Subject: Benchtop disperser for paint and ink laboratories

Our customers make trial batches of paint, ink and pigment paste. We need a benchtop high-speed disperser: a motor-driven toothed disc on an upright shaft, with a head that lifts on a stand. We expect to sell 400 a year.

Batches are 0.5 to 3 litres, in plain round cans 100 to 200 mm across and 130 to 200 mm tall, loaded from the front. The machine must hold the can, and the raised disc must clear it by 50 mm. Good dispersion needs 18 to 25 m/s at the disc's rim at full speed. At its lowest, the disc should stand a quarter to half its diameter above the can's floor. We want half a kilowatt at the shaft over the upper half of the speed range, and smooth running at every speed.

One person raises and lowers the head up to thirty times a day, with one hand, in a couple of seconds and with no more than 50 N. Once locked at any height it must hold against 200 N downward.

Bench space is 750 mm wide, 500 mm deep and 950 mm high, with everything pulled out or raised. Mass is 45 kg at most. It must not tip on a 10 degree slope with the head up.

Whatever touches the batch must stand water, ethanol and paint solvents. The disc must come off with ordinary spanners and go through a 121 °C autoclave. Solvent cans need an earthing point. The bench isn't a classified explosion zone. Supply is a 230 V BS 1363 socket.

We have machining, sheet metal, welding and assembly in house, and regular suppliers for castings, mouldings, extrusions, springs, rubber, plating, painting and catalogue parts.

The designer's answer:

## What the can and disc fix

A 60 mm disc at 6,000 rpm has a rim speed of π × 0.060 × 100 = 18.9 m/s. It leaves 20 mm all round in a 100 mm can. Power in a stirred liquid rises with about the fifth power of diameter, so a 75 mm disc would ask three times as much.

At the lowest position the disc is 27 mm above the deck, and its down-bent teeth 20 mm. To clear a 200 mm can by 50 mm they must rise 230 mm. I give the head 237 mm.

The head comes to about 9.3 kg (motor 6.3, carriage and tool 3.0), or 91 N. With the 200 N push, taken at the motor's axis 209 mm ahead of the column's centre, the column sees 291 × 0.209 = 61 N m.

## Choices weighed

| Choice | Option | Outcome |
|---|---|---|
| Balancing the head | **Weight in the column, on a chain** | Same force over the whole stroke; adds 8.7 kg |
| | Gas spring | About 550 mm long when extended; once it leaks, the hand carries 91 N |
| | Rack and handwheel | A 20 mm pinion needs 237 / 63 = 3.8 turns each way, thirty times a day |
| Drive | **Disc shaft directly on the motor** | Needs an inverter to 103 Hz |
| | Belt to a separate spindle | Each extra kilogram of head needs 49 mm more counterweight; the weight has 13 mm spare below it |
| Loaded guide | **Ball bushes** | Little friction |
| | Plain bushes | Up to 105 N on each at the same spacing: 2 × 105 × 0.12 = 25 N of drag before any other |
| Holding the can | **Two opposed jaws** | A can of any size can stand under the shaft |
| | Strap against a fixed stop | Centre moves 50 mm between the smallest and largest can |

## A head that one hand can move

A 04C roller chain runs from the carriage over two 12-tooth idlers and down into the 60.3 mm square column. There it carries a 50.8 mm square bar, 430 mm long: 8.7 kg, 94% of the head. Nylon glides bring the bar to 53.2 mm in a 54.3 mm opening. With the head up, the bar clears the base by 13 mm.

The column's size comes from the weight: 61 N m on its 11,900 mm³ section modulus is only 5 MPa.

Two 16 mm rods guide the carriage. The right one carries the overhang on two sealed ball bushes 88 mm apart. The chain pulls 102 mm behind the motor's axis, so the head's weight loads each bush with at most 91 × 102 / 88 = 105 N. The left rod has bronze bushes bored 16.2 mm, which stop the head swinging and back the lock. Tight bushes on both rods would fight any error in their spacing.

The sleeves meet the rod brackets at both ends of travel: 355 − 118 = 237 mm.

A 78 mm clamping lever turns an M8 brass screw against the left rod. At 3 N m, which takes 48 N held 63 mm out, it pushes with about 3 / (0.2 × 0.008) = 1,880 N. Friction acts at the tip and at the bush opposite. Half a turn frees the head. A fixed bar on the carriage's left side is the grip for lifting it, so that the hand doesn't pull on the lever.

## A long shaft with no bearing in the can

The shaft hangs 269 mm below the motor, and I want its first critical speed at 1.3 times top speed, 7,800 rpm. It is 20.6 mm thick, tapering to 14 mm, with a 13 mm bore 240 mm deep from the top. In the parallel part the bore removes 40% of the mass but only 16% of the bending stiffness. About 9 mm of solid metal closes the wet end.

The socket takes the motor's 14 × 30 mm shaft end. A lowered 5 × 4 key and shallow keyway leave 1.7 mm of wall at the keyway's corners; a standard 2.3 mm deep keyway would leave 0.7 mm. The motor is ordered with a 20 mm rotor shaft, because its stiffness counts too. Two set screws 3 mm long sink into the socket's 10.3 − 7 = 3.3 mm wall; 4 mm ones would stand 0.7 mm proud and could catch a sleeve.

The disc sits on two flats under an M6 screw and washer. Spanner flats on the shaft hold it while the screw turns.

## Jaws for 100 to 200 mm cans

Each jaw rides on a 12.7 mm rod through a post, and a hand lever locks it. Wings at 40 degrees put two rubber buffers on the can. A 200 mm can still leaves about 19 mm of jaw travel on each side for loading.

## Materials and processes at 400 a year

At this volume, cutting, bending, turning and welding avoid moulds and dies for particular pieces.

| Pieces | Material | Process and what it asks |
|---|---|---|
| Base, flange, brackets, cheeks, carriage plate, webs, shelf | S235 | Laser from stock plate; small holes drilled; powder coat, threads masked |
| Column, angles | S235 | Saw, weld in a jig, coat afterwards |
| Arm, jaws | S235 | Laser, bend; holes clear of bends |
| Cap, hood | DC01 | Laser, bend, coat |
| Sleeves | S235 | Turn; bush seats reamed |
| Grip | S235 | Saw, mill the flat, weld to the carriage plate |
| Counterweight | S235 | Saw, drill, tap |
| Deck | 304 | Laser, polish |
| Disc | 304 | Laser, broach, bend, balance; gaps between teeth |
| Shaft | 304 | Turn, gun-drill, mill, slot, balance |
| Posts | 304 | Turn, cross-drill, tap |
| Clamp rods, axles, chain anchors | 11SMnPb30 | Turn, zinc plate; rods and anchors also milled |
| Sprockets | C45 | Turn, mill teeth, blacken |
| Lock screw | Brass C360 | Turn |
| Bushes | Phosphor bronze | Turn bore and outside together |

Bought: 0.55 kW two-pole motor, inverter, rods, ball bushes, chain, feet, buffers, knobs, levers, glides, cable parts and fasteners.

## Order of assembly

1. Weld and coat the column, top bracket and carriage. Press in the bushes; fit rods, chain anchor and lock screw.
2. With the column lying down, bolt on the rods and top bracket. Tighten each pair of rod bolts with the carriage locked at that end, so that the rods take their spacing from it.
3. Fit the idlers, push the weight in through the open flange, link the chain and cap the column.
4. Fit feet, deck and posts to the base, then the column.
5. Add motor, shaft, disc, jaws and inverter. Wire, then test earth, rotation and run-out.

## Check against the brief

- **Cans 100 to 200 mm:** met for size. The jaws move separately, so the user centres every can left to right by eye. Above about 135 mm the can meets only the buffers' edges, and needs the same care front to back. Their grip isn't proven: with each jaw pushed home at 60 N, a buffer presses with 39 N, so a 100 mm can needs friction of 1.9 / (4 × 39 × 0.05) = 0.24 to resist the motor's 1.9 N m. Test it with wet cans.
- **50 mm over a 200 mm can:** met, 57 mm.
- **Rim speed:** to be tested. It is 18.9 m/s at 6,000 rpm, but the margin is thin: under load the speed must stay above 5,730 rpm, which the power test will show.
- **Lowest disc position:** met, 27 mm or 0.45 diameters.
- **Batches of 0.5 to 3 litres:** open for small batches in wide cans. Half a litre is 64 mm deep in a 100 mm can and covers the disc, but only 16 mm deep in a 200 mm can, below the teeth. The buyer must say whether that pairing occurs.
- **Half a kilowatt:** to be tested. The motor is rated at 0.55 kW, but its torque reserve at 103 Hz isn't proven.
- **Smooth running:** to be tested. I estimate a first critical speed of 8,600 rpm, but paint caked on the disc could bring it to 7,800.
- **Lift, 50 N:** to be tested. I estimate 25 N to start: 5 N imbalance and 20 N friction. High friction throughout could pass 50 N; the ball bushes would then need lighter seals. The couple of seconds allowed are still to be timed, unlocking and locking included.
- **Lock, 200 N:** to be tested. Even on a greasy rod, with friction of 0.10, the lock holds 2 × 1,880 × 0.10 = 376 N; a round handle's 1.5 N m would hold only 188 N there. The bush opposite the screw bears 1,880 / (16 × 17) = 7 MPa, little for bronze. The brass tip meets the round rod along a line and will flatten, so its wear belongs in the test. The 200 N push on the head also brings the load on each ball bush to about 105 + 200 × 154 / 88 = 455 N, to be checked against its static rating. With the bushes 63 mm apart it would be 147 + 489 = 636 N, usually about all that this size can bear.
- **Space:** met without the guard, which is to be checked open and shut. 675 mm wide with both jaws out, about 450 mm deep with the spare cord tied behind, 808 mm high with the head up, to the tip of its lock lever.
- **Mass:** met without the guard, 39 kg of the 45 allowed, so the guard may weigh 6 kg at most.
- **10 degree slope:** estimated to tip at 19 degrees as modelled; to be worked out again and tested with the guard on.
- **Wetted parts:** met; all stainless. The disc, washer and screw come off with 10 and 13 mm spanners for the autoclave; the shaft stays on.
- **Earthing point:** met, a stud on the base. Toothed washers cut the coating under the flange bolts.
- **Supply:** met, 800 W through a fused BS 1363 plug.

Weak spots: guarding is missed. The model has no guard or interlock, so the disc can run with the head up. A guard on the base must enclose disc and shaft wherever the motor may run, with a locking switch that stops the inverter and opens only once the disc stands still. Even when open it has only 50 mm of bench depth to spare, and it must clear the jaws' rods and levers. How it opens for the can, where the switch sits and how it stops the inverter have to be worked out before release. The motor cable is unscreened, so interference needs a test.

design.py (build123d, millimetres) builds the pieces and their assembly, and ends with product, the parts list, where each made piece names the folder of its shop programs. Its other words: bodies: what moves as one, the first standing still; joins: how the copies of a body hold; joints: a tree, each at 0 in the pose drawn; after: joints that move first; holds_by: the pair that keeps a setting, or hand, or load; stops: copies that meet at the end of a range; couples: gears, screws, belts and cables; springs: their two ends; cables: drawn only; order: each copy with the way it comes from, and how far; show: about six seconds of the product at work; comes_out: pulls right out; slack: loose by nature, but captive; carries: the load of its use; yearly: how many are made in a year; spec: the ratings, loads, sizes and flows of such a product; harnesses: wires and cables with their ends, holds and runs, cut to length. Part 1 of 2:

FILE: design.py
"""Benchtop high-speed disperser: counterbalanced hand lift, two can clamps, inverter drive."""
from math import cos, radians, sin

from build123d import *


PITCH = {4: 0.7, 5: 0.8, 6: 1, 8: 1.25, 10: 1.5, 16: 1.5}
CORE = {4: 3.3, 5: 4.2, 6: 5, 8: 6.8, 10: 8.5}
CLEAR = {4: 4.5, 5: 5.5, 6: 6.6, 8: 9, 10: 11}
WASHER = {5: (5.3, 10, 1), 6: (6.4, 12, 1.6), 8: (8.4, 16, 1.6), 10: (10.5, 20, 2)}
BIG_WASHER = (6.4, 18, 1.6)
TOOTHED = {5: (5.3, 10, 0.6), 8: (8.4, 15, 0.8)}
NUT = {5: (8, 4.7), 6: (10, 5.2), 8: (13, 6.8)}
UP = (Align.CENTER, Align.CENTER, Align.MIN)
DOWN = (Align.CENTER, Align.CENTER, Align.MAX)

# Base and deck
FOOT_H, FOOT_TOP_D, FOOT_SOLE_D, FOOT_WEB = 28.5, 48, 42, 10
BASE_W, BASE_D, BASE_T, CORNER_R = 350, 380, 9.53, 4
BASE_TOP = FOOT_H + BASE_T
FEET = [(x, y) for y in (-166, 166) for x in (-151, 151)]
DECK_T, DECK_FRONT, DECK_BACK, DECK_W = 0.91, -189, 85, 349
DECK_TOP = BASE_TOP + DECK_T
DECK_SCREWS = [(x, y) for y in (-177, 57) for x in (-164, 164)]
EARTH_STUD = (78, 150)  # for the earthing clip of a solvent can
AXIS_Y = -58

# Column
TUBE, TUBE_WALL, TUBE_R, COLUMN_L, COLUMN_Y = 60.325, 3, 6, 694, 151
COLUMN_Z = BASE_TOP + BASE_T
COLUMN_FRONT, COLUMN_BACK = COLUMN_Y - TUBE / 2, COLUMN_Y + TUBE / 2
FLANGE_W, FLANGE_D = 108, 74
FLANGE_BOLTS = [(x, y) for y in (-23, 23) for x in (-43, 43)]
CAP_T, CAP_R, CAP_LIP, CAP_SLOT, CAP_SLOT_END = 1.21, 0.8, 15, 14, 7
CAP_SCREW_X, CAP_SCREW_DOWN = 14, 8
ANGLE, ANGLE_T, ANGLE_W = 38.1, 6.35, 28  # welded in a jig that holds them a rod's length apart
PLATE_T = 6.35
BRACKET_W, BRACKET_D, BRACKET_SCREW_Y = 104, 28, 7
ROD_D, ROD_L, ROD_X, ROD_Y, ROD_Z, ROD_TAP = 16, 355, 33, 96, 383, 18
ROD_TOP = ROD_Z + ROD_L

# Chain drive: ISO 606 04C chain on two 12-tooth idlers
CHAIN_P, ROLLER_D, CHAIN_INNER, LINK_T, LINK_H, CHAIN_PIN_D = 6.35, 3.3, 3.2, 0.8, 5.8, 2.3
TEETH, SEAT_R, SPROCKET_D, TOOTH_W, HUB_D, HUB_W = 12, 1.72, 27.4, 2.8, 15, 12
PITCH_R = CHAIN_P / 2 / sin(radians(180 / TEETH))
SPAN_LINKS, AXLE_Z = 13, 757
SPAN = SPAN_LINKS * CHAIN_P
REAR_Y = COLUMN_Y - PITCH_R
FRONT_Y = REAR_Y - SPAN
STRAND_Y = FRONT_Y - PITCH_R
CHAIN_LINKS, FRONT_LINKS, REAR_LINKS = 77, 10, 1  # an odd count, with a connecting link at each end
CHEEK_T, CHEEK_H, CHEEK_END, CHEEK_GAP, CHEEK_HOLE = 3.04, 21, 8.5, 13, 6
CHEEK_Z = ROD_TOP + PLATE_T
CHEEK_X = CHEEK_GAP / 2 + CHEEK_T
IDLER_BUSH_D, IDLER_BUSH_L, IDLER_PRESS = 9, 12.3, 0.03
AXLE_BORE, AXLE_D, AXLE_HEAD_D, AXLE_HEAD_H, AXLE_L = 6, 5.9, 9.525, 3, 23
CLIP_D, CLIP_T, CLIP_GROOVE, CLIP_AT = 5, 0.7, 0.8, 19.7  # DIN 6799 clip
ANCHOR_L, ANCHOR_THREAD, ANCHOR_STAND, ANCHOR_EYE, ANCHOR_TONGUE, ANCHOR_HOLE = 24, 15.5, 15, 3, 3, 2.4
WEIGHT, WEIGHT_L, WEIGHT_TAP = 50.8, 430, 15
GLIDE, GLIDE_T, GLIDE_IN = 25, 1.2, 30

# Motor: IEC 60072 frame 71, B3 feet, shaft 14 x 30 with a DIN 6885 keyseat 5 x 3; MOTOR_Z is the shaft's shoulder
MOTOR_Z, MOTOR_H, MOTOR_A, MOTOR_B, MOTOR_C, MOTOR_FOOT_T = 476, 71, 112, 90, 45, 8
ROTOR_D, STUB_D, STUB_L, SHOULDER_PROUD = 20, 14, 30, 1
KEY_W, KEY_H, KEY_L, KEY_FLOOR, KEY_ROOF = 5, 4, 22, 4, 8.2  # a lowered key and a shallow keyway leave the slim socket its wall
FRAME_Z, FRAME_L, FRAME_R, FIN_R, PAD_W, PAD_Y = 27, 122, 57, 67, 72, 66
COWL_Z, COWL_R, COWL_H, COWL_SCREW_Z, LUG_R = FRAME_Z + FRAME_L, 70, 225, 158, 63
BOX, BOX_Z, BOX_FRONT, BOX_SCREW, LID_T = 84, 67, 98, 35, 8
GLAND_Y, RATING_ANGLE, RATING_Z = 82, -56, 92
TERMINAL_X = -20

# Carriage
CARRIAGE_W, CARRIAGE_H = 136, 126
CARRIAGE_Y, CARRIAGE_Z = AXIS_Y + MOTOR_H, MOTOR_Z + MOTOR_C + MOTOR_B / 2
MOTOR_BOLTS = [(x * MOTOR_A / 2, z * MOTOR_B / 2) for z in (-1, 1) for x in (-1, 1)]
SLEEVE_D, SLEEVE_L, SLEEVE_Z = 31.75, 118, 522.5
# Two ball bushes on the right rod carry the head's overhang. Two easy bronze bushes on the left one stop it swinging, and back the lock.
BALL_BUSH_D, BALL_BUSH_L, BALL_PLAY, CUP_PRESS = 24, 30, 0.03, 0.04  # KH1630: its drawn cup comes oversize for an H7 seat
SEAL_D, SEAL_W, LIP_ROOT_D, LIP_T, LIP_SQUEEZE = 22, 2, 18, 0.5, 0.15  # the lip seal in each end of a ball bush, and its squeeze a side
BUSH_BORE, BUSH_SEAT, BUSH_L, BUSH_PRESS, BUSH_HOLE = 16.2, 20, 17, 0.05, 8
WEB_H, WEB_Z, SHELF_D = 60, 560, 44
WEB_Y = CARRIAGE_Y + PLATE_T
WEB_L, SHELF_W, SHELF_Z = ROD_Y - SLEEVE_D / 2 - WEB_Y, 2 * ROD_X - PLATE_T, WEB_Z - 29
SHELF_TAP = (0, STRAND_Y - WEB_Y - SHELF_D / 2)
HANGING = (CHAIN_LINKS - SPAN_LINKS - TEETH / 2) * CHAIN_P
WEIGHT_Z = 2 * (AXLE_Z - ANCHOR_STAND) - SHELF_Z - PLATE_T - HANGING - WEIGHT_L
LOCK_DOWN, LOCK_FLAT, LOCK_FLAT_L = BUSH_L / 2, 13.5, 20
WELD_NUT, PILOT_D, PILOT_H = (14, 6.5), 10.5, 0.9  # DIN 929 M8, its pilot and seat
LOCK_Z = SLEEVE_Z + SLEEVE_L - LOCK_DOWN
LOCK_L, LOCK_TIP_D, LOCK_TIP_L, HANDLE_R, HANDLE_TAP = 31, 6, 3, 78, 16
GRIP_D, GRIP_L, GRIP_FLAT, GRIP_SEAT, GRIP_X = 16, 118, 6, 28, 42  # stands clear of the lock lever's circle
LIFT_DOWN, LIFT_UP = ROD_Z - SLEEVE_Z, ROD_TOP - SLEEVE_Z - SLEEVE_L
CLIP_ON_CARRIAGE = (56, -20)

# Mixing shaft and disc
SHAFT_D, SHAFT_L, TAPER_L, NOSE_D = 20.637, 269, 95, 14
SOCKET_DEPTH, KEYWAY_L, SET_SCREWS, SET_SCREW_L = 31, 27, (8, 22), 3
HOLLOW_D, HOLLOW_DEPTH = 13, 240  # lightens the overhang, so that it whirls only above 1.3 x the top speed
SPANNER_FLATS, SPANNER_L = 13, 18  # hold the shaft while the disc's screw is turned
SPIGOT_D, SPIGOT_FLATS, SPIGOT_L, NOSE_TAP = 10, 8.5, 1.3, 13
DISC_T, DISC_CORE_D, DISC_TEETH, DISC_PLAY = 1.52, 46, 12, 0.04
TOOTH_AT, TOOTH_FROM, TOOTH_TO, TOOTH_L, TOOTH_BEND = 26, 2, 11, 7.5, 80
DISC_Z = MOTOR_Z - SHAFT_L - DISC_T

# Can clamps
POST_D, POST_H, POST_X, POST_BORE, POST_BORE_Z, POST_TAP = 25.4, 103.5, 162, 13, 88.5, 18
BAR_D, BAR_L, BAR_STUD_L, BAR_TAP, M8_RELIEF = 12.7, 155, 14, 12, (6.2, 2)
BAR_FLAT = BAR_D / 2 - 0.7  # the lever's stud bears on it and levels the jaw
BAR_Z = DECK_TOP + POST_BORE_Z
JAW_X, JAW_T, JAW_H, JAW_FLAT, WING_L, WING_ANGLE, BUFFER_AT = 73, 3.04, 25, 15, 50, 40, 39
BUFFER_H, BUFFER_WEB, KNOB_L = 10, 4.5, 33
LEVER_STUD, LEVER_R, LEVER_TURN = 21, 63, 10
JAW_OUT, JAW_IN = POST_X - POST_D / 2 - JAW_X, JAW_X + BAR_L - POST_X - POST_D / 2

# Inverter, hood and arm
INV_W, INV_H, INV_D, INV_X, INV_Z, KEYPAD_T = 100, 146, 113, 213, 490, 6
INV_SCREWS = [(x, z) for z in (8, INV_H + 9) for x in (-38, 38)]  # through holes in the heat sink's foot
INV_FOOT_T, INV_LUG_H, INV_NOTCH = 4, 15, (24, 13, 20)
INV_SEAM_Z, INV_COVER_D = 66, 38
TERMINALS_X, TERMINALS_Y, TERMINAL_PITCH, ENTRY = (183, 215), 85, 7.5, (62, 9, 12)
KEY_X, STOP_Z, RUN_Z, KEY_PROUD, KEY_TRAVEL, DIAL_AT = 23, 99.5, 86, 1.5, 0.5, (-9, 70)
DOME_D, DOME_T, DOME_WAIST, DOME_NOTCH_R, DOME_PRELOAD = 12, 0.08, 7.5, 4.5, 0.05  # the four-legged snap dome under a key
DOME_FLOOR, DOME_PLAY, COLLAR_AT, COLLAR_T, PIP_D = 3, 0.2, 0.8, 0.5, 2  # depths are from the keypad's face
DOME_RISE, PIP_TIP = KEY_TRAVEL + DOME_PRELOAD, DOME_FLOOR - DOME_T - KEY_TRAVEL
HOOD_T, HOOD_W, HOOD_H, HOOD_D, SKIRT, SKIRT_RAKE, HOOD_RELIEF = 1.9, 110, 167, 120, 31, 5, 2
ARM_T, ARM_R, ARM_H, ARM_Z, ARM_REACH, ARM_RETURN = 6.35, 6.5, 36, 489, 269, 90
ARM_TAPS = CONDUIT_TAP, CABLE_TAP, EARTH_TAP, CORD_TAP = [(66, 0), (112, 3), (140, 6), (138, -9)]
TIE_HOLES = [(157, -9), (170, -9)]
INV_Y = COLUMN_BACK - HOOD_T

# Wiring
CABLE_D, CONDUIT_D, CLIP_REACH, P_CLIP_T, LUG_T = 6.3, 10, 12, 2, 0.8
CABLE_CLIP_D = 6  # squeezes the jacket


def polar(r, angle):
    return r * cos(radians(angle)), r * sin(radians(angle))


def strip(points, thickness, radius):
    """Section of a bent strip, from its centre line and inside radius."""
    with BuildSketch(mode=Mode.PRIVATE) as section:
        with BuildLine():
            FilletPolyline(*points, radius=radius + thickness / 2)
        trace(line_width=thickness)
    return section.sketch


def turned(*points):
    """A solid of revolution about Z, from its (radius, z) outline."""
    with BuildPart(mode=Mode.PRIVATE) as body:
        with BuildSketch(Plane.XZ):
            Polygon(*points, align=None)
        revolve(axis=Axis.Z)
    return body.part


def plate(width, depth, thickness, radius, holes=()):
    """A flat plate on z = 0, with holes given as (diameter, places)."""
    with BuildPart() as body:
        with BuildSketch():
            RectangleRounded(width, depth, radius) if radius else Rectangle(width, depth)
            for d, places in holes:
                with Locations(*places):
                    Circle(d / 2, mode=Mode.SUBTRACT)
        extrude(amount=thickness)
    return body.part


def ring(bore, outside, height):
    return turned((bore / 2, 0), (outside / 2, 0), (outside / 2, height), (bore / 2, height))


def drilled(d, depth):
    """The room of a blind drilled hole below z = 0."""
    return turned((0, 0), (d / 2, 0), (d / 2, -depth), (0, -depth - 0.3 * d))


def tapped(m, depth):
    """The room of a blind tapped hole below z = 0."""
    return ring(0, m, -depth) + drilled(CORE[m], depth + 3 * PITCH[m])


# ---- Stand

POSTS = [(-POST_X, AXIS_Y), (POST_X, AXIS_Y)]
COLUMN_BOLTS = [(x, COLUMN_Y + y) for x, y in FLANGE_BOLTS]
DECK_Y = (DECK_FRONT + DECK_BACK) / 2
BRACKET_SCREWS = [(0, -BRACKET_SCREW_Y), (0, BRACKET_SCREW_Y)]
ROD_HOLES = (CLEAR[8], [(-ROD_X, 0), (ROD_X, 0)])
ANGLE_SCREWS = [(x, COLUMN_FRONT - ROD_Y + y) for x, y in BRACKET_SCREWS]


def make_base_plate():
    return plate(BASE_W, BASE_D, BASE_T, CORNER_R, [(8, FEET + COLUMN_BOLTS), (6, DECK_SCREWS), (5, [EARTH_STUD]), (CLEAR[10], POSTS)])


def make_deck():
    holes = [(CLEAR[m], [(x, y - DECK_Y) for x, y in places]) for m, places in ((6, DECK_SCREWS), (10, POSTS))]
    return plate(DECK_W, DECK_BACK - DECK_FRONT, DECK_T, CORNER_R, holes)


def make_flange():
    """Open under the tube: the weight goes in this way, and has room there when the chain has worn."""
    with BuildPart() as flange:
        add(plate(FLANGE_W, FLANGE_D, BASE_T, CORNER_R, [(CLEAR[8], FLANGE_BOLTS)]))
        with BuildSketch():
            RectangleRounded(TUBE - 2 * TUBE_WALL, TUBE - 2 * TUBE_WALL, TUBE_R - TUBE_WALL)
        extrude(amount=BASE_T, mode=Mode.SUBTRACT)
    return flange.part


def make_column():
    with BuildPart() as column:
        with BuildSketch():
            RectangleRounded(TUBE, TUBE, TUBE_R)
            offset(amount=-TUBE_WALL, mode=Mode.SUBTRACT)
        extrude(amount=COLUMN_L)
        with BuildSketch(Plane.XZ.offset(-TUBE / 2)):
            with Locations(*[(x, COLUMN_L - CAP_SCREW_DOWN) for x in (-CAP_SCREW_X, CAP_SCREW_X)]):
                Circle(2)
        extrude(amount=TUBE_WALL, mode=Mode.SUBTRACT)
    return column.part


CAP_LINE = [(-TUBE / 2, CAP_R + CAP_T / 2), (TUBE / 2 + CAP_T / 2, CAP_R + CAP_T / 2), (TUBE / 2 + CAP_T / 2, -CAP_LIP)]


def make_column_cap():
    with BuildPart() as cap:
        with BuildSketch(Plane.YZ):
            add(strip(CAP_LINE, CAP_T, CAP_R))
        extrude(amount=TUBE / 2, both=True)
        with BuildSketch(), Locations((0, -TUBE / 2)):
            SlotOverall(TUBE + 2 * CAP_SLOT_END, CAP_SLOT, rotation=90)
        extrude(amount=CAP_R + CAP_T, mode=Mode.SUBTRACT)
        with BuildSketch(Plane.XZ.offset(-TUBE / 2)), Locations((-CAP_SCREW_X, -CAP_SCREW_DOWN), (CAP_SCREW_X, -CAP_SCREW_DOWN)):
            Circle(CLEAR[4] / 2)
        extrude(amount=-CAP_T, mode=Mode.SUBTRACT)
    return cap.part


def make_lower_angle():
    with BuildPart() as angle:
        with BuildSketch(Plane.YZ):
            Rectangle(ANGLE, ANGLE_T, align=Align.MIN)
            Rectangle(ANGLE_T, ANGLE, align=Align.MIN)
        extrude(amount=ANGLE_W / 2, both=True)
    return angle.part


def make_upper_angle():
    with BuildPart() as angle:
        add(make_lower_angle())
        with Locations(*ANGLE_SCREWS):
            Hole(2.5)
    return angle.part


def make_lower_bracket():
    return plate(BRACKET_W, BRACKET_D, PLATE_T, 2, [ROD_HOLES])


def make_top_bracket():
    return plate(BRACKET_W, BRACKET_D, PLATE_T, 2, [ROD_HOLES, (CLEAR[5], BRACKET_SCREWS)])


# ---- Counterbalance

CHEEK_HOLES = [(s * SPAN / 2, AXLE_Z - CHEEK_Z - CHEEK_H / 2) for s in (-1, 1)]


def make_cheek():
    return plate(SPAN + 2 * CHEEK_END, CHEEK_H, CHEEK_T, 2, [(CHEEK_HOLE, CHEEK_HOLES)])


def tooth_outline():
    """Each flank is an arc about the next roller's seat."""
    with BuildSketch(mode=Mode.PRIVATE) as tooth:
        for side, mode in ((1, Mode.ADD), (-1, Mode.INTERSECT)):
            with Locations(polar(PITCH_R, side * 180 / TEETH)):
                Circle(CHAIN_P - SEAT_R, mode=mode)
    with BuildSketch(mode=Mode.PRIVATE) as wheel:
        RegularPolygon(PITCH_R, TEETH)
        with PolarLocations(0, TEETH, 180 / TEETH):
            add(tooth.sketch)
        Circle(SPROCKET_D / 2, mode=Mode.INTERSECT)
        with PolarLocations(PITCH_R, TEETH):
            Circle(SEAT_R, mode=Mode.SUBTRACT)
    return wheel.sketch


def make_sprocket():
    with BuildPart() as sprocket:
        with BuildSketch():
            add(tooth_outline())
        extrude(amount=TOOTH_W / 2, both=True)
        Cylinder(HUB_D / 2, HUB_W)
        Hole(IDLER_BUSH_D / 2)
    return sprocket.part


def bush(bore, seat, length):
    """A plain bush, with a lead-in at the end that is pressed in first."""
    r = seat / 2
    return turned((bore / 2, 0), (r, 0), (r, length - 1), (r - 0.3, length), (bore / 2, length))


def make_idler_bush():
    return bush(AXLE_BORE, IDLER_BUSH_D + IDLER_PRESS, IDLER_BUSH_L)


def make_axle():
    with BuildPart() as axle:
        Cylinder(AXLE_HEAD_D / 2, AXLE_HEAD_H, align=DOWN)
        Cylinder(AXLE_D / 2, AXLE_L, align=UP)
        chamfer(axle.edges().sort_by(Axis.Z)[-1], 0.4)
        with Locations((0, 0, CLIP_AT)):
            add(ring(CLIP_D, AXLE_HEAD_D, CLIP_GROOVE), mode=Mode.SUBTRACT)
    return axle.part


def make_chain_anchor():
    """An M6 stud; the origin is its eye, and its tongue lies between the plates of an 04C link."""
    with BuildPart() as anchor:
        with Locations((0, 0, ANCHOR_EYE)):
            Cylinder(3, ANCHOR_L + ANCHOR_EYE, align=DOWN)
        chamfer(anchor.edges().sort_by(Axis.Z)[0], 0.7)
        with GridLocations(ANCHOR_TONGUE + 6, 0, 2, 1):
            Box(6, 6, 2 * ANCHOR_EYE + 1, mode=Mode.SUBTRACT)
        with Locations(Plane.YZ):
            Hole(ANCHOR_HOLE / 2)
    return anchor.part


def make_counterweight():
    with BuildPart() as weight:
        Box(WEIGHT, WEIGHT, WEIGHT_L, align=UP)
        with Locations((0, 0, WEIGHT_L)):
            add(tapped(6, WEIGHT_TAP), mode=Mode.SUBTRACT)
    return weight.part


# ---- Carriage

def make_carriage_plate():
    return plate(CARRIAGE_W, CARRIAGE_H, PLATE_T, 2, [(CLEAR[6], MOTOR_BOLTS), (5, [CLIP_ON_CARRIAGE])])


def make_web():
    return plate(WEB_L, WEB_H, PLATE_T, 0)


def make_shelf():
    return plate(SHELF_W, SHELF_D, PLATE_T, 0, [(6, [SHELF_TAP])])


def make_grip():
    """A round bar to lift the head by. Its flat is welded to the back of the carriage plate."""
    with BuildPart() as grip:
        Cylinder(GRIP_D / 2, GRIP_L, align=UP)
        chamfer(grip.edges().sort_by(Axis.Z)[-1], 1)
        with Locations((0, -GRIP_FLAT)):
            Box(GRIP_D, GRIP_D, GRIP_SEAT, align=(Align.CENTER, Align.MAX, Align.MIN), mode=Mode.SUBTRACT)
    return grip.part


def make_sleeve(seat=BALL_BUSH_D):
    with BuildPart() as sleeve:
        Cylinder(SLEEVE_D / 2, SLEEVE_L, align=UP)
        Hole(seat / 2)
        chamfer(sleeve.edges().filter_by(GeomType.CIRCLE), 0.5)
    return sleeve.part


def make_lock_sleeve():
    with BuildPart() as sleeve:
        add(make_sleeve(BUSH_SEAT))
        with Locations((-LOCK_FLAT, 0, SLEEVE_L)):
            Box(SLEEVE_D, SLEEVE_D, LOCK_FLAT_L, align=(Align.MAX, Align.CENTER, Align.MAX), mode=Mode.SUBTRACT)
        with BuildSketch(Plane.YZ), Locations((0, SLEEVE_L - LOCK_DOWN)):
            Circle(PILOT_D / 2)
        extrude(amount=-SLEEVE_D, mode=Mode.SUBTRACT)
    return sleeve.part


def make_guide_bush():
    """The lock screw's tip passes the hole of the upper one; in the lower one it holds grease."""
    with BuildPart() as guide:
        add(bush(BUSH_BORE, BUSH_SEAT + BUSH_PRESS, BUSH_L))
        with BuildSketch(Plane.YZ), Locations((0, LOCK_DOWN)):
            Circle(BUSH_HOLE / 2)
        extrude(amount=-BUSH_SEAT, mode=Mode.SUBTRACT)
    return guide.part


def make_lock_screw():
    """M8, in brass so that its tip doesn't mark the guide rod."""
    tip = LOCK_TIP_D / 2
    return turned((0, 0), (tip, 0), (tip, LOCK_TIP_L), (4, LOCK_TIP_L + 1), (4, LOCK_L - 0.8), (3.2, LOCK_L), (0, LOCK_L))


# ---- Mixing tool

def make_mixing_shaft():
    """The H7 socket and its DIN 6885-3 keyway take the IEC 71 shaft end. It seats on the motor's shoulder, and stays there for cleaning."""
    r, seat, tip = SHAFT_D / 2, (SPIGOT_D - DISC_PLAY) / 2, -SHAFT_L - SPIGOT_L
    with BuildPart() as shaft:
        add(turned((0, 0), (r - 0.5, 0), (r, -0.5), (r, TAPER_L - SHAFT_L), (NOSE_D / 2, -SHAFT_L), (seat, -SHAFT_L), (seat, tip), (0, tip)))
        for across, up in ((SPIGOT_FLATS - DISC_PLAY, 0), (SPANNER_FLATS, SPANNER_L)):
            with Locations((0, 0, up - SHAFT_L)), GridLocations(0, across + NOSE_D, 1, 2):
                Box(NOSE_D, NOSE_D, up + SPIGOT_L, align=DOWN, mode=Mode.SUBTRACT)
        with Locations(-Plane.XY.offset(tip)):
            add(tapped(6, NOSE_TAP), mode=Mode.SUBTRACT)
        add(drilled(STUB_D - 0.5, SOCKET_DEPTH + 1) + drilled(HOLLOW_D, HOLLOW_DEPTH), mode=Mode.SUBTRACT)
        Hole(STUB_D / 2, SOCKET_DEPTH)
        Box(KEY_ROOF, KEY_W, KEYWAY_L, align=(Align.MIN, Align.CENTER, Align.MAX), mode=Mode.SUBTRACT)
        with BuildSketch(Plane.XZ), Locations(*[(0, -z) for z in SET_SCREWS]):
            Circle(2)
        extrude(amount=-SHAFT_D, mode=Mode.SUBTRACT)
    return shaft.part


def tooth_line(side):
    out, rise = polar(TOOTH_L, side * TOOTH_BEND)
    return [(TOOTH_AT / 2, DISC_T / 2), (TOOTH_AT, DISC_T / 2), (TOOTH_AT + out, DISC_T / 2 + rise)]


def make_disc():
    with BuildPart() as disc:
        Cylinder(DISC_CORE_D / 2, DISC_T, align=UP)
        for k in range(DISC_TEETH):
            with BuildSketch(Plane.XZ.rotated((0, 0, k * 360 / DISC_TEETH)).offset(-TOOTH_TO)):
                add(strip(tooth_line((-1) ** k), DISC_T, DISC_T))
            extrude(amount=TOOTH_TO - TOOTH_FROM)
        with BuildSketch():
            Circle(SPIGOT_D / 2)
            Rectangle(SPIGOT_D, SPIGOT_FLATS, mode=Mode.INTERSECT)
        extrude(amount=DISC_T, mode=Mode.SUBTRACT)
    return disc.part


# ---- Can clamps

def make_post():
    with BuildPart() as post:
        Cylinder(POST_D / 2, POST_H, align=UP)
        chamfer(post.edges().filter_by(GeomType.CIRCLE), 0.8)
        with Locations(-Plane.XY):
            add(tapped(10, POST_TAP), mode=Mode.SUBTRACT)
        with Locations((0, 0, POST_H)):
            Hole(3, POST_H - POST_BORE_Z)
        with Locations(Plane.YZ * Pos(0, POST_BORE_Z)):
            Hole(POST_BORE / 2)
    return post.part


def make_clamp_rod():
    r, neck, relief, end = BAR_D / 2, M8_RELIEF[0] / 2, BAR_L + M8_RELIEF[1], BAR_L + BAR_STUD_L
    with BuildPart() as rod:
        add(turned((0, 0), (r - 0.4, 0), (r, 0.4), (r, BAR_L), (neck, BAR_L), (neck, relief), (4, relief), (4, end - 0.8), (3.2, end), (0, end)))
        with Locations(-Plane.XY):
            add(tapped(6, BAR_TAP), mode=Mode.SUBTRACT)
        with Locations((BAR_FLAT, 0)):
            Box(BAR_D, BAR_D, BAR_L, align=(Align.MIN, Align.CENTER, Align.MIN), mode=Mode.SUBTRACT)
    return rod.part


WING_Y, WING_X = polar(WING_L, WING_ANGLE)
JAW_LINE = [(JAW_T / 2 + WING_X, -JAW_FLAT - WING_Y), (JAW_T / 2, -JAW_FLAT), (JAW_T / 2, JAW_FLAT), (JAW_T / 2 + WING_X, JAW_FLAT + WING_Y)]
BUFFER_SEATS = [Pos(JAW_T / 2, s * JAW_FLAT) * Rot(Z=-s * WING_ANGLE) * Pos(JAW_T / 2, s * BUFFER_AT) * Rot(Y=90) for s in (-1, 1)]


def make_jaw():
    with BuildPart() as jaw:
        with BuildSketch():
            add(strip(JAW_LINE, JAW_T, JAW_T))
        extrude(amount=JAW_H / 2, both=True)
        tips = jaw.edges().filter_by(lambda e: abs(e.length - JAW_T) < 0.001)
        fillet(tips, CORNER_R)
        with Locations(*BUFFER_SEATS):
            Hole(2.5, JAW_T)
        with Locations(Plane.YZ):
            Hole(CLEAR[6] / 2)
    return jaw.part


# ---- Inverter mount

ARM_LINE = [(-TUBE / 2, ARM_T / 2), (ARM_REACH + ARM_T / 2, ARM_T / 2), (ARM_REACH + ARM_T / 2, -ARM_RETURN)]
ARM_SCREWS = [(INV_X + x, INV_Z + z - ARM_Z) for x, z in INV_SCREWS[:2]]


def make_arm():
    with BuildPart() as arm:
        with BuildSketch():
            add(strip(ARM_LINE, ARM_T, ARM_R))
        extrude(amount=ARM_H / 2, both=True)
        fillet(arm.edges().group_by(Axis.Y)[0].filter_by(Axis.X), CORNER_R)
        with BuildSketch(Plane.XZ):
            with Locations(*ARM_SCREWS, *TIE_HOLES):
                Circle(CLEAR[5] / 2)
            with Locations(*ARM_TAPS):
                Circle(2.5)
        extrude(amount=-ARM_T, mode=Mode.SUBTRACT)
    return arm.part


ROOF_Z, SKIRT_X = HOOD_H - HOOD_T / 2, (HOOD_W - HOOD_T) / 2
HOOD_BACK_LINE = [(HOOD_T - HOOD_D, ROOF_Z), (HOOD_T / 2, ROOF_Z), (HOOD_T / 2, 0)]
HOOD_SIDE_LINE = [(-SKIRT_X, HOOD_H - SKIRT), (-SKIRT_X, ROOF_Z), (SKIRT_X, ROOF_Z), (SKIRT_X, HOOD_H - SKIRT)]
SKIRT_BACK = HOOD_T + HOOD_RELIEF


def make_hood():
    front = HOOD_T - HOOD_D
    with BuildPart() as hood:
        with BuildSketch(Plane.YZ):
            add(strip(HOOD_BACK_LINE, HOOD_T, HOOD_T))
        extrude(amount=INV_W / 2, both=True)
        with BuildSketch(Plane.XZ.offset(SKIRT_BACK)):
            add(strip(HOOD_SIDE_LINE, HOOD_T, HOOD_T))
        extrude(amount=-front - SKIRT_BACK)
        with BuildSketch(Plane.YZ):
            Polygon((front, HOOD_H - 2 * HOOD_T), (front, HOOD_H - SKIRT), (front + SKIRT_RAKE, HOOD_H - SKIRT), align=None)
        extrude(amount=HOOD_W, both=True, mode=Mode.SUBTRACT)
        with BuildSketch(Plane.XZ), Locations(*INV_SCREWS):
            Circle(CLEAR[5] / 2)
        extrude(amount=-HOOD_T, mode=Mode.SUBTRACT)
    return hood.part


# ---- Bought: motor

TIE_BOLTS, LUG_H = (90, 210, 330), 9
SHIELD_BOLTS = [Rot(Z=a) * Pos(LUG_R, 0, FRAME_Z - LUG_H) * Rot(180, 0, 30) for a in TIE_BOLTS]
COWL_SCREWS = [Rot(Z=a) * Pos(COWL_R, 0, COWL_SCREW_Z) * Rot(Y=90) for a in (30, 150, 270)]
LID_SCREWS = [(x * BOX_SCREW, BOX_Z + z * BOX_SCREW) for z in (-1, 1) for x in (-1, 1)]
LID_SEATS = [Pos(x, -BOX_FRONT, z) * Rot(X=90) for x, z in LID_SCREWS]
GLAND_SEAT = Pos(BOX / 2, -GLAND_Y, BOX_Z) * Rot(Y=90)
MOTOR_TAPS = [*[(at, 5, 16) for at in SHIELD_BOLTS], *[(at, 4, 12) for at in COWL_SCREWS + LID_SEATS], (GLAND_SEAT, 16, 5)]


def make_motor():
    top, foot = FRAME_Z + FRAME_L, MOTOR_H - MOTOR_FOOT_T
    with BuildPart() as motor:
        with BuildSketch(Plane.XY.offset(FRAME_Z)):  # finned frame with its feet
            with PolarLocations(FIN_R, 10, 162, 80, endpoint=True):
                Rectangle(FIN_R - FRAME_R + 1, 2.6, align=(Align.MAX, Align.CENTER))
            Polygon((-34, 40), (-43, foot), (-CARRIAGE_W / 2, foot), (-CARRIAGE_W / 2, MOTOR_H), (-36, MOTOR_H), (-24, 45), align=None)
            mirror(about=Plane.YZ)
            Circle(FRAME_R)
            Rectangle(PAD_W, PAD_Y, align=(Align.CENTER, Align.MAX))
            with Locations(*[polar(LUG_R - 4, a) for a in TIE_BOLTS]):
                Circle(8)
        extrude(amount=FRAME_L)
        add(turned((0, SHOULDER_PROUD), (22, SHOULDER_PROUD), (24, 2), (50, 4), (54, 7), (55, 21), (57, 23), (57, FRAME_Z), (0, FRAME_Z)))  # drive-end shield
        add(turned((0, top), (59, top), (57, top + 18), (24, top + 24), (0, top + 24)))  # fan-end shield
        with BuildSketch(Plane.XY.offset(FRAME_Z)), Locations(*[Rot(Z=a) * Pos(LUG_R - 7, 0) for a in TIE_BOLTS]):
            SlotOverall(26, 15)
        extrude(amount=-LUG_H)
        with Locations(*[seat * Pos(Z=-1.2) for seat in COWL_SCREWS]):
            Cylinder(5, 14, align=DOWN)
        with BuildSketch(Plane.XZ.offset(PAD_Y - 6)), Locations((0, BOX_Z)):  # terminal box
            RectangleRounded(BOX, BOX, 8)
        extrude(amount=BOX_FRONT - PAD_Y + 6)
        with BuildSketch(Plane.XZ.offset(PAD_Y + 2)):
            with Locations((0, BOX_Z)):
                Rectangle(BOX - 8, BOX - 8)
            with Locations(*LID_SCREWS):
                Circle(7, mode=Mode.SUBTRACT)
        extrude(amount=BOX_FRONT, mode=Mode.SUBTRACT)
        with Locations((TERMINAL_X, -PAD_Y, BOX_Z)):
            Box(14, 24, 44, align=(Align.MAX, Align.MAX, Align.CENTER))
        for seat, m, depth in MOTOR_TAPS:
            with Locations(seat):
                Hole(m / 2, depth)
        with BuildSketch(Plane.XZ.offset(-MOTOR_H)), Locations(*[(x, CARRIAGE_Z - MOTOR_Z + z) for x, z in MOTOR_BOLTS]):
            Circle(3.5)
        extrude(amount=MOTOR_FOOT_T, mode=Mode.SUBTRACT)
        Hole(ROTOR_D / 2 + 0.05)
    return motor.part


def make_shaft_key():
    with BuildPart() as key:
        with BuildSketch(Plane.YZ.offset(KEY_FLOOR)), Locations((0, -STUB_L / 2)):
            SlotOverall(KEY_L, KEY_W, rotation=90)
        extrude(amount=KEY_H)
    return key.part


def make_motor_rotor():
    with BuildPart() as rotor:
        Cylinder(ROTOR_D / 2, 205, align=UP)
        Cylinder(STUB_D / 2, STUB_L, align=DOWN)
        add(make_shaft_key(), mode=Mode.SUBTRACT)
        with Locations((0, 0, 181)):  # fan
            Cylinder(55, 2, align=UP)
            with PolarLocations(32, 7):
                Box(46, 2, 22, align=UP)
    return rotor.part


def make_motor_cowl():
    outside = [(COWL_R, COWL_Z), (COWL_R, 176), (67.5, 179), (67.5, 202), (66, 205), (55, 222), (51, COWL_H), (0, COWL_H)]
    with BuildPart() as cowl:
        add(turned(*outside, *[(max(r - 1, 0), max(z - 1, COWL_Z)) for r, z in outside[::-1]]))
        with BuildSketch(Plane.XY.offset(220)):  # grille
            with Locations(*[p for p in GridLocations(10, 10, 9, 9).local_locations if p.position.length < 43]):
                Rectangle(7.5, 7.5)
        extrude(amount=10, mode=Mode.SUBTRACT)
        with Locations(*COWL_SCREWS):
            Hole(CLEAR[4] / 2, 2)
    return cowl.part


def make_motor_lid():
    with BuildPart() as lid:
        with BuildSketch(Plane.XZ.offset(BOX_FRONT)), Locations((0, BOX_Z)):
            RectangleRounded(BOX + 2, BOX + 2, 8)
        extrude(amount=LID_T)
        with BuildSketch(Plane.XZ.offset(BOX_FRONT + LID_T)) as crown:
            with Locations((0, BOX_Z)):
                Rectangle(BOX, BOX)
            chamfer(crown.vertices(), 20)
        extrude(amount=7, taper=30)
        fillet(lid.edges().group_by(Axis.Y)[0], 1.5)
        with BuildSketch(Plane.XZ.offset(BOX_FRONT)), Locations(*LID_SCREWS):
            Circle(CLEAR[4] / 2)
        extrude(amount=LID_T, mode=Mode.SUBTRACT)
    return lid.part


def make_motor_rating_plate():
    with BuildPart() as label:
        with BuildSketch(Plane.XZ), Locations((FIN_R + 0.35, RATING_Z)):
            Rectangle(0.7, 80)
        revolve(axis=Axis.Z, revolution_arc=38)
        with Locations(*[(*polar(FIN_R + 0.7, 19), RATING_Z + s * 36) for s in (-1, 1)]):
            Cylinder(2, 1.2, rotation=(90, 109, 0))
    return label.part


def make_gland():
    with BuildPart() as gland:
        add(turned((0, -8), (8, -8), (8, 0), (7.6, 0), (7.6, 5.5), (10.6, 5.5), (10.6, 19), (10, 20), (7.6, 25), (0, 25)))
        with BuildSketch():
            RegularPolygon(9.5, 6, major_radius=False)
        extrude(amount=3.5)
        Hole(CABLE_D / 2)
    return gland.part


# ---- Bought: inverter

INV_FRONT = Plane.XZ.offset(INV_D)
KEYPAD = Plane.XZ.offset(INV_D + KEYPAD_T)


def make_inverter():
    with BuildPart() as inverter:
        Box(INV_W, INV_D, INV_H, align=(Align.CENTER, Align.MAX, Align.MIN))
        fillet(inverter.edges().filter_by(Axis.Z).group_by(Axis.Y)[0], 4)
        with BuildSketch(Plane.XY.offset(INV_SEAM_Z)):  # seam between the front covers
            with Locations((0, -INV_D)):
                Rectangle(INV_W, INV_COVER_D, align=(Align.CENTER, Align.MIN))
            with Locations((0, -INV_D / 2)):
                RectangleRounded(INV_W - 1.2, INV_D - 1.2, 3.4, mode=Mode.SUBTRACT)
        extrude(amount=0.8, mode=Mode.SUBTRACT)
        with BuildSketch(INV_FRONT), Locations((9, 102)):
            RectangleRounded(62, 88, 5)
        extrude(amount=KEYPAD_T)
        with BuildSketch(INV_FRONT):  # terminal cover and its label
            with Locations((9, 29)):
                RectangleRounded(62, 56, 2)
            with Locations((10, 31)):
                Rectangle(48, 23, mode=Mode.SUBTRACT)
        extrude(amount=1.5)
        with BuildSketch(KEYPAD):  # display, lamps and the seats of keys and dial
            with Locations((-2, 121)):
                Rectangle(34, 16)
            with Locations((KEY_X, 121)), GridLocations(0, 6, 1, 3):
                Circle(1.5)
            with Locations((KEY_X, STOP_Z), (KEY_X, RUN_Z)):
                RectangleRounded(15.4, 10.4, 2.2)
            with Locations(DIAL_AT):
                Circle(3.05)
        extrude(amount=-2, mode=Mode.SUBTRACT)
        with BuildSketch(KEYPAD.offset(-COLLAR_AT)), Locations((KEY_X, STOP_Z), (KEY_X, RUN_Z)):  # pockets for the domes and the keys' collars
            Circle((DOME_D + DOME_PLAY) / 2)
        extrude(amount=COLLAR_AT - DOME_FLOOR, mode=Mode.SUBTRACT)
        with BuildSketch(KEYPAD):  # setting keys
            with Locations((KEY_X, 2 * RUN_Z - STOP_Z)):
                RectangleRounded(15, 10, 2)
            with Locations(*[(x, z) for x in (5, -11) for z in (STOP_Z, RUN_Z + 1)]):
                Circle(4.5)
        extrude(amount=1.5)
        with Locations((0, -40, INV_H / 2)), GridLocations(8, 0, 11, 1):  # air ways of the heat sink
            Box(4, 44, INV_H, mode=Mode.SUBTRACT)
        with Locations((sum(TERMINALS_X) / 2 - INV_X - 1, TERMINALS_Y - INV_Y)):  # finger-proof entry to the terminals
            Box(*ENTRY, align=UP, mode=Mode.SUBTRACT)
        with Locations((0, 0, INV_H)):  # the foot stands out above the case, and is notched free at its lower corners
            Box(INV_W, INV_FOOT_T, INV_LUG_H, align=(Align.CENTER, Align.MAX, Align.MIN))
        with Locations((0, -INV_FOOT_T)), GridLocations(INV_W - INV_NOTCH[0], 0, 2, 1):
            Box(*INV_NOTCH, align=(Align.CENTER, Align.MAX, Align.MIN), mode=Mode.SUBTRACT)
        with BuildSketch(Plane.XZ), Locations(*INV_SCREWS):
            Circle(CLEAR[5] / 2)
        extrude(amount=INV_FOOT_T, mode=Mode.SUBTRACT)
    return inverter.part


def make_key():
    """The origin is in the keypad's face. The pip preloads the dome, which holds the collar against the pocket's roof."""
    back = COLLAR_AT + COLLAR_T
    with BuildPart() as key:
        with BuildSketch(Plane.XY.offset(-back)):
            RectangleRounded(15, 10, 2)
        extrude(amount=back + KEY_PROUD)
        with Locations((0, 0, -back)):
            Cylinder((DOME_D - DOME_PLAY) / 2, COLLAR_T, align=UP)
            Cylinder(PIP_D / 2, PIP_TIP - back, align=DOWN)
    return key.part


def make_key_dome():
    """Drawn free. It snaps through under the key's pip, and its crown lands on the contact in the pocket's floor."""
    r = DOME_D / 2
    with BuildPart() as dome:
        with BuildSketch(Plane.XZ):
            with BuildLine():
                for z in (0, DOME_T):
                    TangentArc((0, DOME_RISE + z), (r, z), tangent=(1, 0))
                Line((0, DOME_RISE), (0, DOME_RISE + DOME_T))
                Line((r, 0), (r, DOME_T))
            make_face()
        revolve(axis=Axis.Z)
        with PolarLocations(DOME_WAIST / 2 + DOME_NOTCH_R, 4, 45):
            Hole(DOME_NOTCH_R)
    return dome.part


def make_dial():
    with BuildPart() as dial:
        add(turned((0, -2), (3, -2), (3, 0.5), (11.5, 0.5), (10.5, 9), (9.5, 10), (0, 10)))
        with Locations((0, 7, 10)):
            Box(1, 5, 1, mode=Mode.SUBTRACT)
    return dial.part


def make_plug():
    """BS 1363 plug; the cord leaves along +z from the origin and the pins point to +x."""
    with BuildPart() as plug:
        with BuildSketch(Plane.YZ) as outline:
            Polygon((-23, 0), (-23, -26), (-11, -48), (11, -48), (23, -26), (23, 0), align=None)
            fillet(outline.vertices(), 6)
        extrude(amount=10, both=True)
        with Locations((10, -11.1, -15), (10, 11.1, -15)):
            Box(17.7, 6.35, 4, align=(Align.MIN, Align.CENTER, Align.CENTER))
        with Locations((10, 0, -37.2)):
            Box(22.7, 4, 8, align=(Align.MIN, Align.CENTER, Align.CENTER))
    return plug.part


def make_p_clip(bore):
    """The screw's hole is at the origin; the cable runs along y."""
    with BuildPart() as clip:
        with BuildSketch(Plane.XZ):
            with Locations((CLIP_REACH, bore / 2 + 1)):
                Circle(bore / 2 + 1)
            with Locations((-6, 0)):
                Rectangle(CLIP_REACH + 6, P_CLIP_T, align=Align.MIN)
            with Locations((CLIP_REACH, bore / 2 + 1)):
                Circle(bore / 2, mode=Mode.SUBTRACT)
        extrude(amount=5, both=True)
        Hole(CLEAR[5] / 2)
    return clip.part


# ---- Bought: guides, chain, handles, rubber parts, fasteners

def make_guide_rod():
    with BuildPart() as rod:
        Cylinder(ROD_D / 2, ROD_L, align=UP)
        chamfer(rod.edges().filter_by(GeomType.CIRCLE), 0.5)
        with Locations(Plane.XY.offset(ROD_L), -Plane.XY):
            add(tapped(8, ROD_TAP), mode=Mode.SUBTRACT)
    return rod.part


SEAL_SEATS = [Pos(Z=SEAL_W) * Rot(X=180), Pos(Z=BALL_BUSH_L - SEAL_W)]


def make_ball_bush():
    with BuildPart() as cup:
        add(ring(ROD_D + BALL_PLAY, BALL_BUSH_D + CUP_PRESS, BALL_BUSH_L))
        fillet(cup.edges().filter_by(GeomType.CIRCLE).sort_by(SortBy.RADIUS)[-2:], 0.8)
        with Locations(*SEAL_SEATS):
            Cylinder(SEAL_D / 2, SEAL_W, align=UP, mode=Mode.SUBTRACT)
    return cup.part


def make_bush_seal():
    """Drawn free: the lip leans outward, and the rod spreads it."""
    edge, root, r = ROD_D / 2 - LIP_SQUEEZE, LIP_ROOT_D / 2, SEAL_D / 2
    return turned((root, 0), (r, 0), (r, SEAL_W), (root + LIP_T, SEAL_W), (root + LIP_T, LIP_T), (edge + LIP_T, SEAL_W), (edge, SEAL_W - LIP_T))


def chain(pins):
    """Roller chain through the (y, z) places of its pins; the first link is an outer one."""
    with BuildPart() as links:
        for k, (a, b) in enumerate(zip(pins, pins[1:])):
            with BuildSketch(Plane.YZ.offset(CHAIN_INNER / 2 + (k + 1) % 2 * LINK_T)):
                SlotCenterPoint((Vector(a) + Vector(b)) / 2, b, 0.7 * LINK_H)
                with Locations(a, b):
                    Circle(LINK_H / 2)
            extrude(amount=LINK_T)
        with BuildSketch(Plane.YZ), Locations(*pins):
            Circle(CHAIN_PIN_D / 2)
        extrude(amount=CHAIN_INNER / 2 + 3 * LINK_T)
        with BuildSketch(Plane.YZ), Locations(*pins[1:]):
            Circle(ROLLER_D / 2)
        extrude(amount=CHAIN_INNER / 2)
        mirror(about=Plane.YZ)
    return links.part


def make_chain():
    """The links over the idlers."""
    quarter = [polar(PITCH_R, 90 - k * 360 / TEETH) for k in range(TEETH // 4 + 1)]
    return chain([(-PITCH_R, -k * CHAIN_P) for k in range(FRONT_LINKS, 0, -1)] + [(-y, z) for y, z in quarter[::-1]]
                 + [(k * CHAIN_P, PITCH_R) for k in range(1, SPAN_LINKS)] + [(SPAN + y, z) for y, z in quarter]
                 + [(SPAN + PITCH_R, -k * CHAIN_P) for k in range(1, REAR_LINKS + 1)])


def make_connecting_link():
    return chain([(0, 0), (0, CHAIN_P)])


def make_foot():
    with BuildPart() as foot:
        Cone(FOOT_SOLE_D / 2, FOOT_TOP_D / 2, FOOT_H, align=UP)
        fillet(foot.edges().sort_by(Axis.Z)[0], 2)
        with Locations(-Plane.XY):
            CounterBoreHole(CLEAR[8] / 2, 10, FOOT_H - FOOT_WEB)
    return foot.part


def make_buffer():
    with BuildPart() as buffer:
        Cone(10.5, 9, BUFFER_H, align=UP)
        fillet(buffer.edges().sort_by(Axis.Z)[-1], 1.2)
        with Locations((0, 0, BUFFER_H)):
            CounterBoreHole(2.6, 5.25, BUFFER_H - BUFFER_WEB)
    return buffer.part


def make_knob():
    with BuildPart() as knob:
        with BuildSketch():
            RegularPolygon(8.5, 8)
        with BuildSketch(Plane.XY.offset(KNOB_L - 7)):
            RegularPolygon(12, 8)
        with BuildSketch(Plane.XY.offset(KNOB_L)):
            RegularPolygon(7.5, 8)
        loft(ruled=True)
        with Locations(-Plane.XY):
            Hole(4, BAR_STUD_L + 3)
    return knob.part


def make_lock_handle():
    """A longer clamping lever, with an M8 bore in place of the stud. The origin is its foot."""
    with BuildPart() as handle:
        add(Pos(Z=-LEVER_STUD) * make_clamp_lever(HANDLE_R))
        Cylinder(7, 10, align=UP)
        with Locations((0, 0, HANDLE_TAP)):
            Cylinder(4, HANDLE_TAP + LEVER_STUD + 1, align=DOWN, mode=Mode.SUBTRACT)
    return handle.part


def make_clamp_lever(reach=LEVER_R):
    """The origin is the stud's tip."""
    with BuildPart() as lever:
        with BuildSketch(Plane.YZ.offset(3)), Locations((0, LEVER_STUD + 25)):
            RectangleRounded(11, 13, 3)
        with BuildSketch(Plane.YZ.offset(reach)), Locations((0, LEVER_STUD + 41)):
            RectangleRounded(9, 6, 2.5)
        loft()
        fillet(lever.edges().group_by(Axis.X)[-1], 2)
        add(turned((0, 0), (2.4, 0), (3, 0.6), (3, LEVER_STUD), (5.75, LEVER_STUD), (5.75, LEVER_STUD + 10), (7.75, LEVER_STUD + 10),
                   (8, LEVER_STUD + 25), (7, LEVER_STUD + 30), (5, LEVER_STUD + 33), (0, LEVER_STUD + 33)))
        with Locations((0, 0, LEVER_STUD + 33)):
            Hole(3.5, 1)
    return lever.part


def hexagon(flats, height):
    r = flats / 2
    with BuildPart(mode=Mode.PRIVATE) as body:
        with BuildSketch():
            RegularPolygon(r, 6, major_radius=False)
        extrude(amount=height)
        add(turned((0, 0), (r, 0), (1.16 * r, 0.125 * r), (1.16 * r, height - 0.125 * r), (r, height), (0, height)), mode=Mode.INTERSECT)
    return body.part


def nut(m, size=None):
    with BuildPart() as body:
        add(hexagon(*(size or NUT[m])))
        Hole(m / 2)
    return body.part


def make_weld_nut():
    return nut(8, WELD_NUT) + ring(8, PILOT_D - 0.05, -PILOT_H)


def make_motor_nut():
    return nut(6) + Pos(Z=NUT[6][1]) * turned((3, 0), (4.7, 0), (4, 1.8), (3, 1.8))


def screw(kind, m, length):
    with BuildPart() as body:
        add(turned((0, -length), (m / 2 - 0.6, -length), (m / 2, 0.6 - length), (m / 2, 0), (0, 0)))
        if kind == "ISO4017":
            add(hexagon(NUT[m][0], {5: 3.5, 6: 4, 8: 5.3}[m]))
            return body.part
        d, h, rim, key = {"ISO4762": {5: (8.5, 5, 0.4, 4), 6: (10, 6, 0.5, 5), 8: (13, 8, 0.7, 6), 10: (16, 10, 0.9, 8)}, "ISO7380": {6: (10.5, 3.3, 2.6, 4)},
                          "ISO7045": {4: (8, 3.1, 1.6, 0), 5: (9.5, 3.7, 1.9, 0)}, "ISO4026": {4: (0, 0, 0, 2)}}[kind][m]
        if d:
            Cylinder(d / 2, h, align=UP)
            fillet(body.edges().sort_by(Axis.Z)[-1], rim)
        with BuildSketch(Plane.XY.offset(h)):
            if key:
                RegularPolygon(key / 2, 6, major_radius=False)
            else:
                Rectangle(m, m / 5)
                Rectangle(m / 5, m)
        extrude(amount=-(0.55 * h or 2.3), mode=Mode.SUBTRACT)
    return body.part


def make_toothed_washer(m):
    with BuildPart() as washer:
        add(ring(*TOOTHED[m]))
        with PolarLocations(TOOTHED[m][1] / 2, 10):
            Box(0.4 * m, 0.2 * m, 2, mode=Mode.SUBTRACT)
    return washer.part


def make_e_clip():
    with BuildPart() as clip:
        with BuildSketch():
            Circle(5.5)
            Circle(CLIP_D / 2, mode=Mode.SUBTRACT)
            Rectangle(6, 4.2, align=(Align.MIN, Align.CENTER), mode=Mode.SUBTRACT)
        extrude(amount=CLIP_T)
    return clip.part


# ---- Where things stand

FLIP, TO_X, FROM_X, TO_BACK, TO_FRONT = Rot(X=180), Rot(Y=90), Rot(Y=-90), Rot(X=-90), Rot(X=90)
MOTOR = Pos(0, AXIS_Y, MOTOR_Z)
INVERTER = Pos(INV_X, INV_Y, INV_Z)
KEYS = [INVERTER * KEYPAD.location * Pos(KEY_X, z) for z in (RUN_Z, STOP_Z)]
SIDES = [Pos(0, AXIS_Y) * Rot(Z=a) for a in (0, 180)]
JAWS = [side * Pos(-JAW_X, 0, BAR_Z) for side in SIDES]
IDLERS = [Pos(0, y, AXLE_Z) * TO_X for y in (FRONT_Y, REAR_Y)]
ANCHORS = [Pos(0, STRAND_Y, SHELF_Z + PLATE_T + ANCHOR_STAND), Pos(0, COLUMN_Y, WEIGHT_Z + WEIGHT_L + ANCHOR_STAND)]
GLIDES = [Pos(0, COLUMN_Y, WEIGHT_Z + z) * Rot(Z=a) * Pos(WEIGHT / 2, 0) * TO_X for z in (GLIDE_IN, WEIGHT_L - GLIDE_IN) for a in range(0, 360, 90)]
SLEEVE_ENDS = [Pos(0, ROD_Y, SLEEVE_Z), Pos(0, ROD_Y, SLEEVE_Z + SLEEVE_L) * FLIP]
LOCK = Pos(-ROD_X, ROD_Y, LOCK_Z) * FROM_X
GRIP = Pos(-GRIP_X, WEB_Y + GRIP_FLAT, CARRIAGE_Z) * FROM_X
ROD_ENDS = [Pos(x, ROD_Y, z) * turn for z, turn in ((ROD_Z - PLATE_T, FLIP), (CHEEK_Z, Rot())) for x in (-ROD_X, ROD_X)]
MOTOR_FEET = [Pos(x, CARRIAGE_Y - MOTOR_FOOT_T, CARRIAGE_Z + z) * TO_FRONT for x, z in MOTOR_BOLTS]
MOTOR_NUTS = [Pos(x, WEB_Y, CARRIAGE_Z + z) * TO_BACK for x, z in MOTOR_BOLTS]
ARM_BACK = COLUMN_BACK + ARM_T

CONDUIT_CLIP = Pos(CONDUIT_TAP[0], ARM_BACK, ARM_Z + CONDUIT_TAP[1]) * TO_BACK
CABLE_CLIPS = [Pos(CABLE_TAP[0], COLUMN_BACK, ARM_Z + CABLE_TAP[1]) * TO_FRONT * Rot(Z=-90),
               Pos(CLIP_ON_CARRIAGE[0], WEB_Y, CARRIAGE_Z + CLIP_ON_CARRIAGE[1]) * TO_BACK,
               Pos(CORD_TAP[0], ARM_BACK, ARM_Z + CORD_TAP[1]) * TO_BACK]
EARTH = Pos(EARTH_TAP[0], COLUMN_BACK, ARM_Z + EARTH_TAP[1]) * TO_FRONT
INV_HEADS = [Pos(INV_X + x, y, INV_Z + z) * TO_BACK for (x, z), y in zip(INV_SCREWS, 2 * [ARM_BACK] + 2 * [COLUMN_BACK])]
PLUG = Pos(190, 207, 470) * Rot(Z=-30)

if __name__ == "__main__":
    foot, rod, cheek, web, guide_bush = make_foot(), make_guide_rod(), make_cheek(), make_web(), make_guide_bush()
    sprocket, idler_bush, axle, e_clip = make_sprocket(), make_idler_bush(), make_axle(), make_e_clip()
    anchor, link, key = make_chain_anchor(), make_connecting_link(), make_key()
    post, clamp_rod, jaw, buffer, knob, lever = make_post(), make_clamp_rod(), make_jaw(), make_buffer(), make_knob(), make_clamp_lever()
    washer, big_washer = {m: ring(*size) for m, size in WASHER.items()}, ring(*BIG_WASHER)
    assembly = Compound(children=[
        Pos(Z=FOOT_H) * make_base_plate(),  # Base plate-1
        *[Pos(p) * foot for p in FEET],  # Foot
        *[Pos(*p, FOOT_H - FOOT_WEB) * FLIP * washer[8] for p in FEET],  # Foot washer
        *[Pos(*p, FOOT_H - FOOT_WEB - WASHER[8][2]) * FLIP * screw("ISO4762", 8, 20) for p in FEET],  # Foot screw
        Pos(0, DECK_Y, BASE_TOP) * make_deck(),  # Deck-1
        *[Pos(*p, DECK_TOP) * screw("ISO4762", 6, 10) for p in DECK_SCREWS],  # Deck screw
        Pos(*EARTH_STUD, FOOT_H) * FLIP * screw("ISO4017", 5, 30),  # Bonding stud-1
        *[Pos(*EARTH_STUD, BASE_TOP + z) * nut(5) for z in (0, NUT[5][1] + WASHER[5][2])],  # Bonding nut
        Pos(*EARTH_STUD, BASE_TOP + NUT[5][1]) * washer[5],  # Bonding washer-1
        Pos(0, COLUMN_Y, BASE_TOP) * make_flange(),  # Flange-1
        *[Pos(*p, COLUMN_Z) * make_toothed_washer(8) for p in COLUMN_BOLTS],  # Flange washer
        *[Pos(*p, COLUMN_Z + TOOTHED[8][2]) * screw("ISO4017", 8, 20) for p in COLUMN_BOLTS],  # Flange bolt
        Pos(0, COLUMN_Y, COLUMN_Z) * make_column(),  # Column-1
        Pos(0, COLUMN_Y, COLUMN_Z + COLUMN_L) * make_column_cap(),  # Column cap-1
        *[Pos(x, COLUMN_BACK + CAP_T, COLUMN_Z + COLUMN_L - CAP_SCREW_DOWN) * TO_BACK * screw("ISO7045", 4, 5) for x in (-CAP_SCREW_X, CAP_SCREW_X)],  # Cap screw
        Pos(0, COLUMN_FRONT, ROD_Z - PLATE_T) * FLIP * make_lower_angle(),  # Lower angle-1
        Pos(0, COLUMN_FRONT, ROD_TOP) * FLIP * make_upper_angle(),  # Upper angle-1
        Pos(0, ROD_Y, ROD_Z - PLATE_T) * make_lower_bracket(),  # Lower bracket-1
        Pos(0, ROD_Y, ROD_TOP) * make_top_bracket(),  # Top bracket-1
        *[Pos(0, COLUMN_FRONT - y, CHEEK_Z) * screw("ISO4762", 5, 12) for _, y in ANGLE_SCREWS],  # Bracket screw
        *[Pos(x, ROD_Y, ROD_Z) * rod for x in (-ROD_X, ROD_X)],  # Guide rod
        *[end * washer[8] for end in ROD_ENDS],  # Rod washer
        *[end * Pos(Z=WASHER[8][2]) * screw("ISO4017", 8, 20) for end in ROD_ENDS],  # Rod bolt
        *[Plane.YZ.location * Pos(FRONT_Y + SPAN / 2, CHEEK_Z + CHEEK_H / 2, x) * cheek for x in (-CHEEK_X, CHEEK_GAP / 2)],  # Cheek
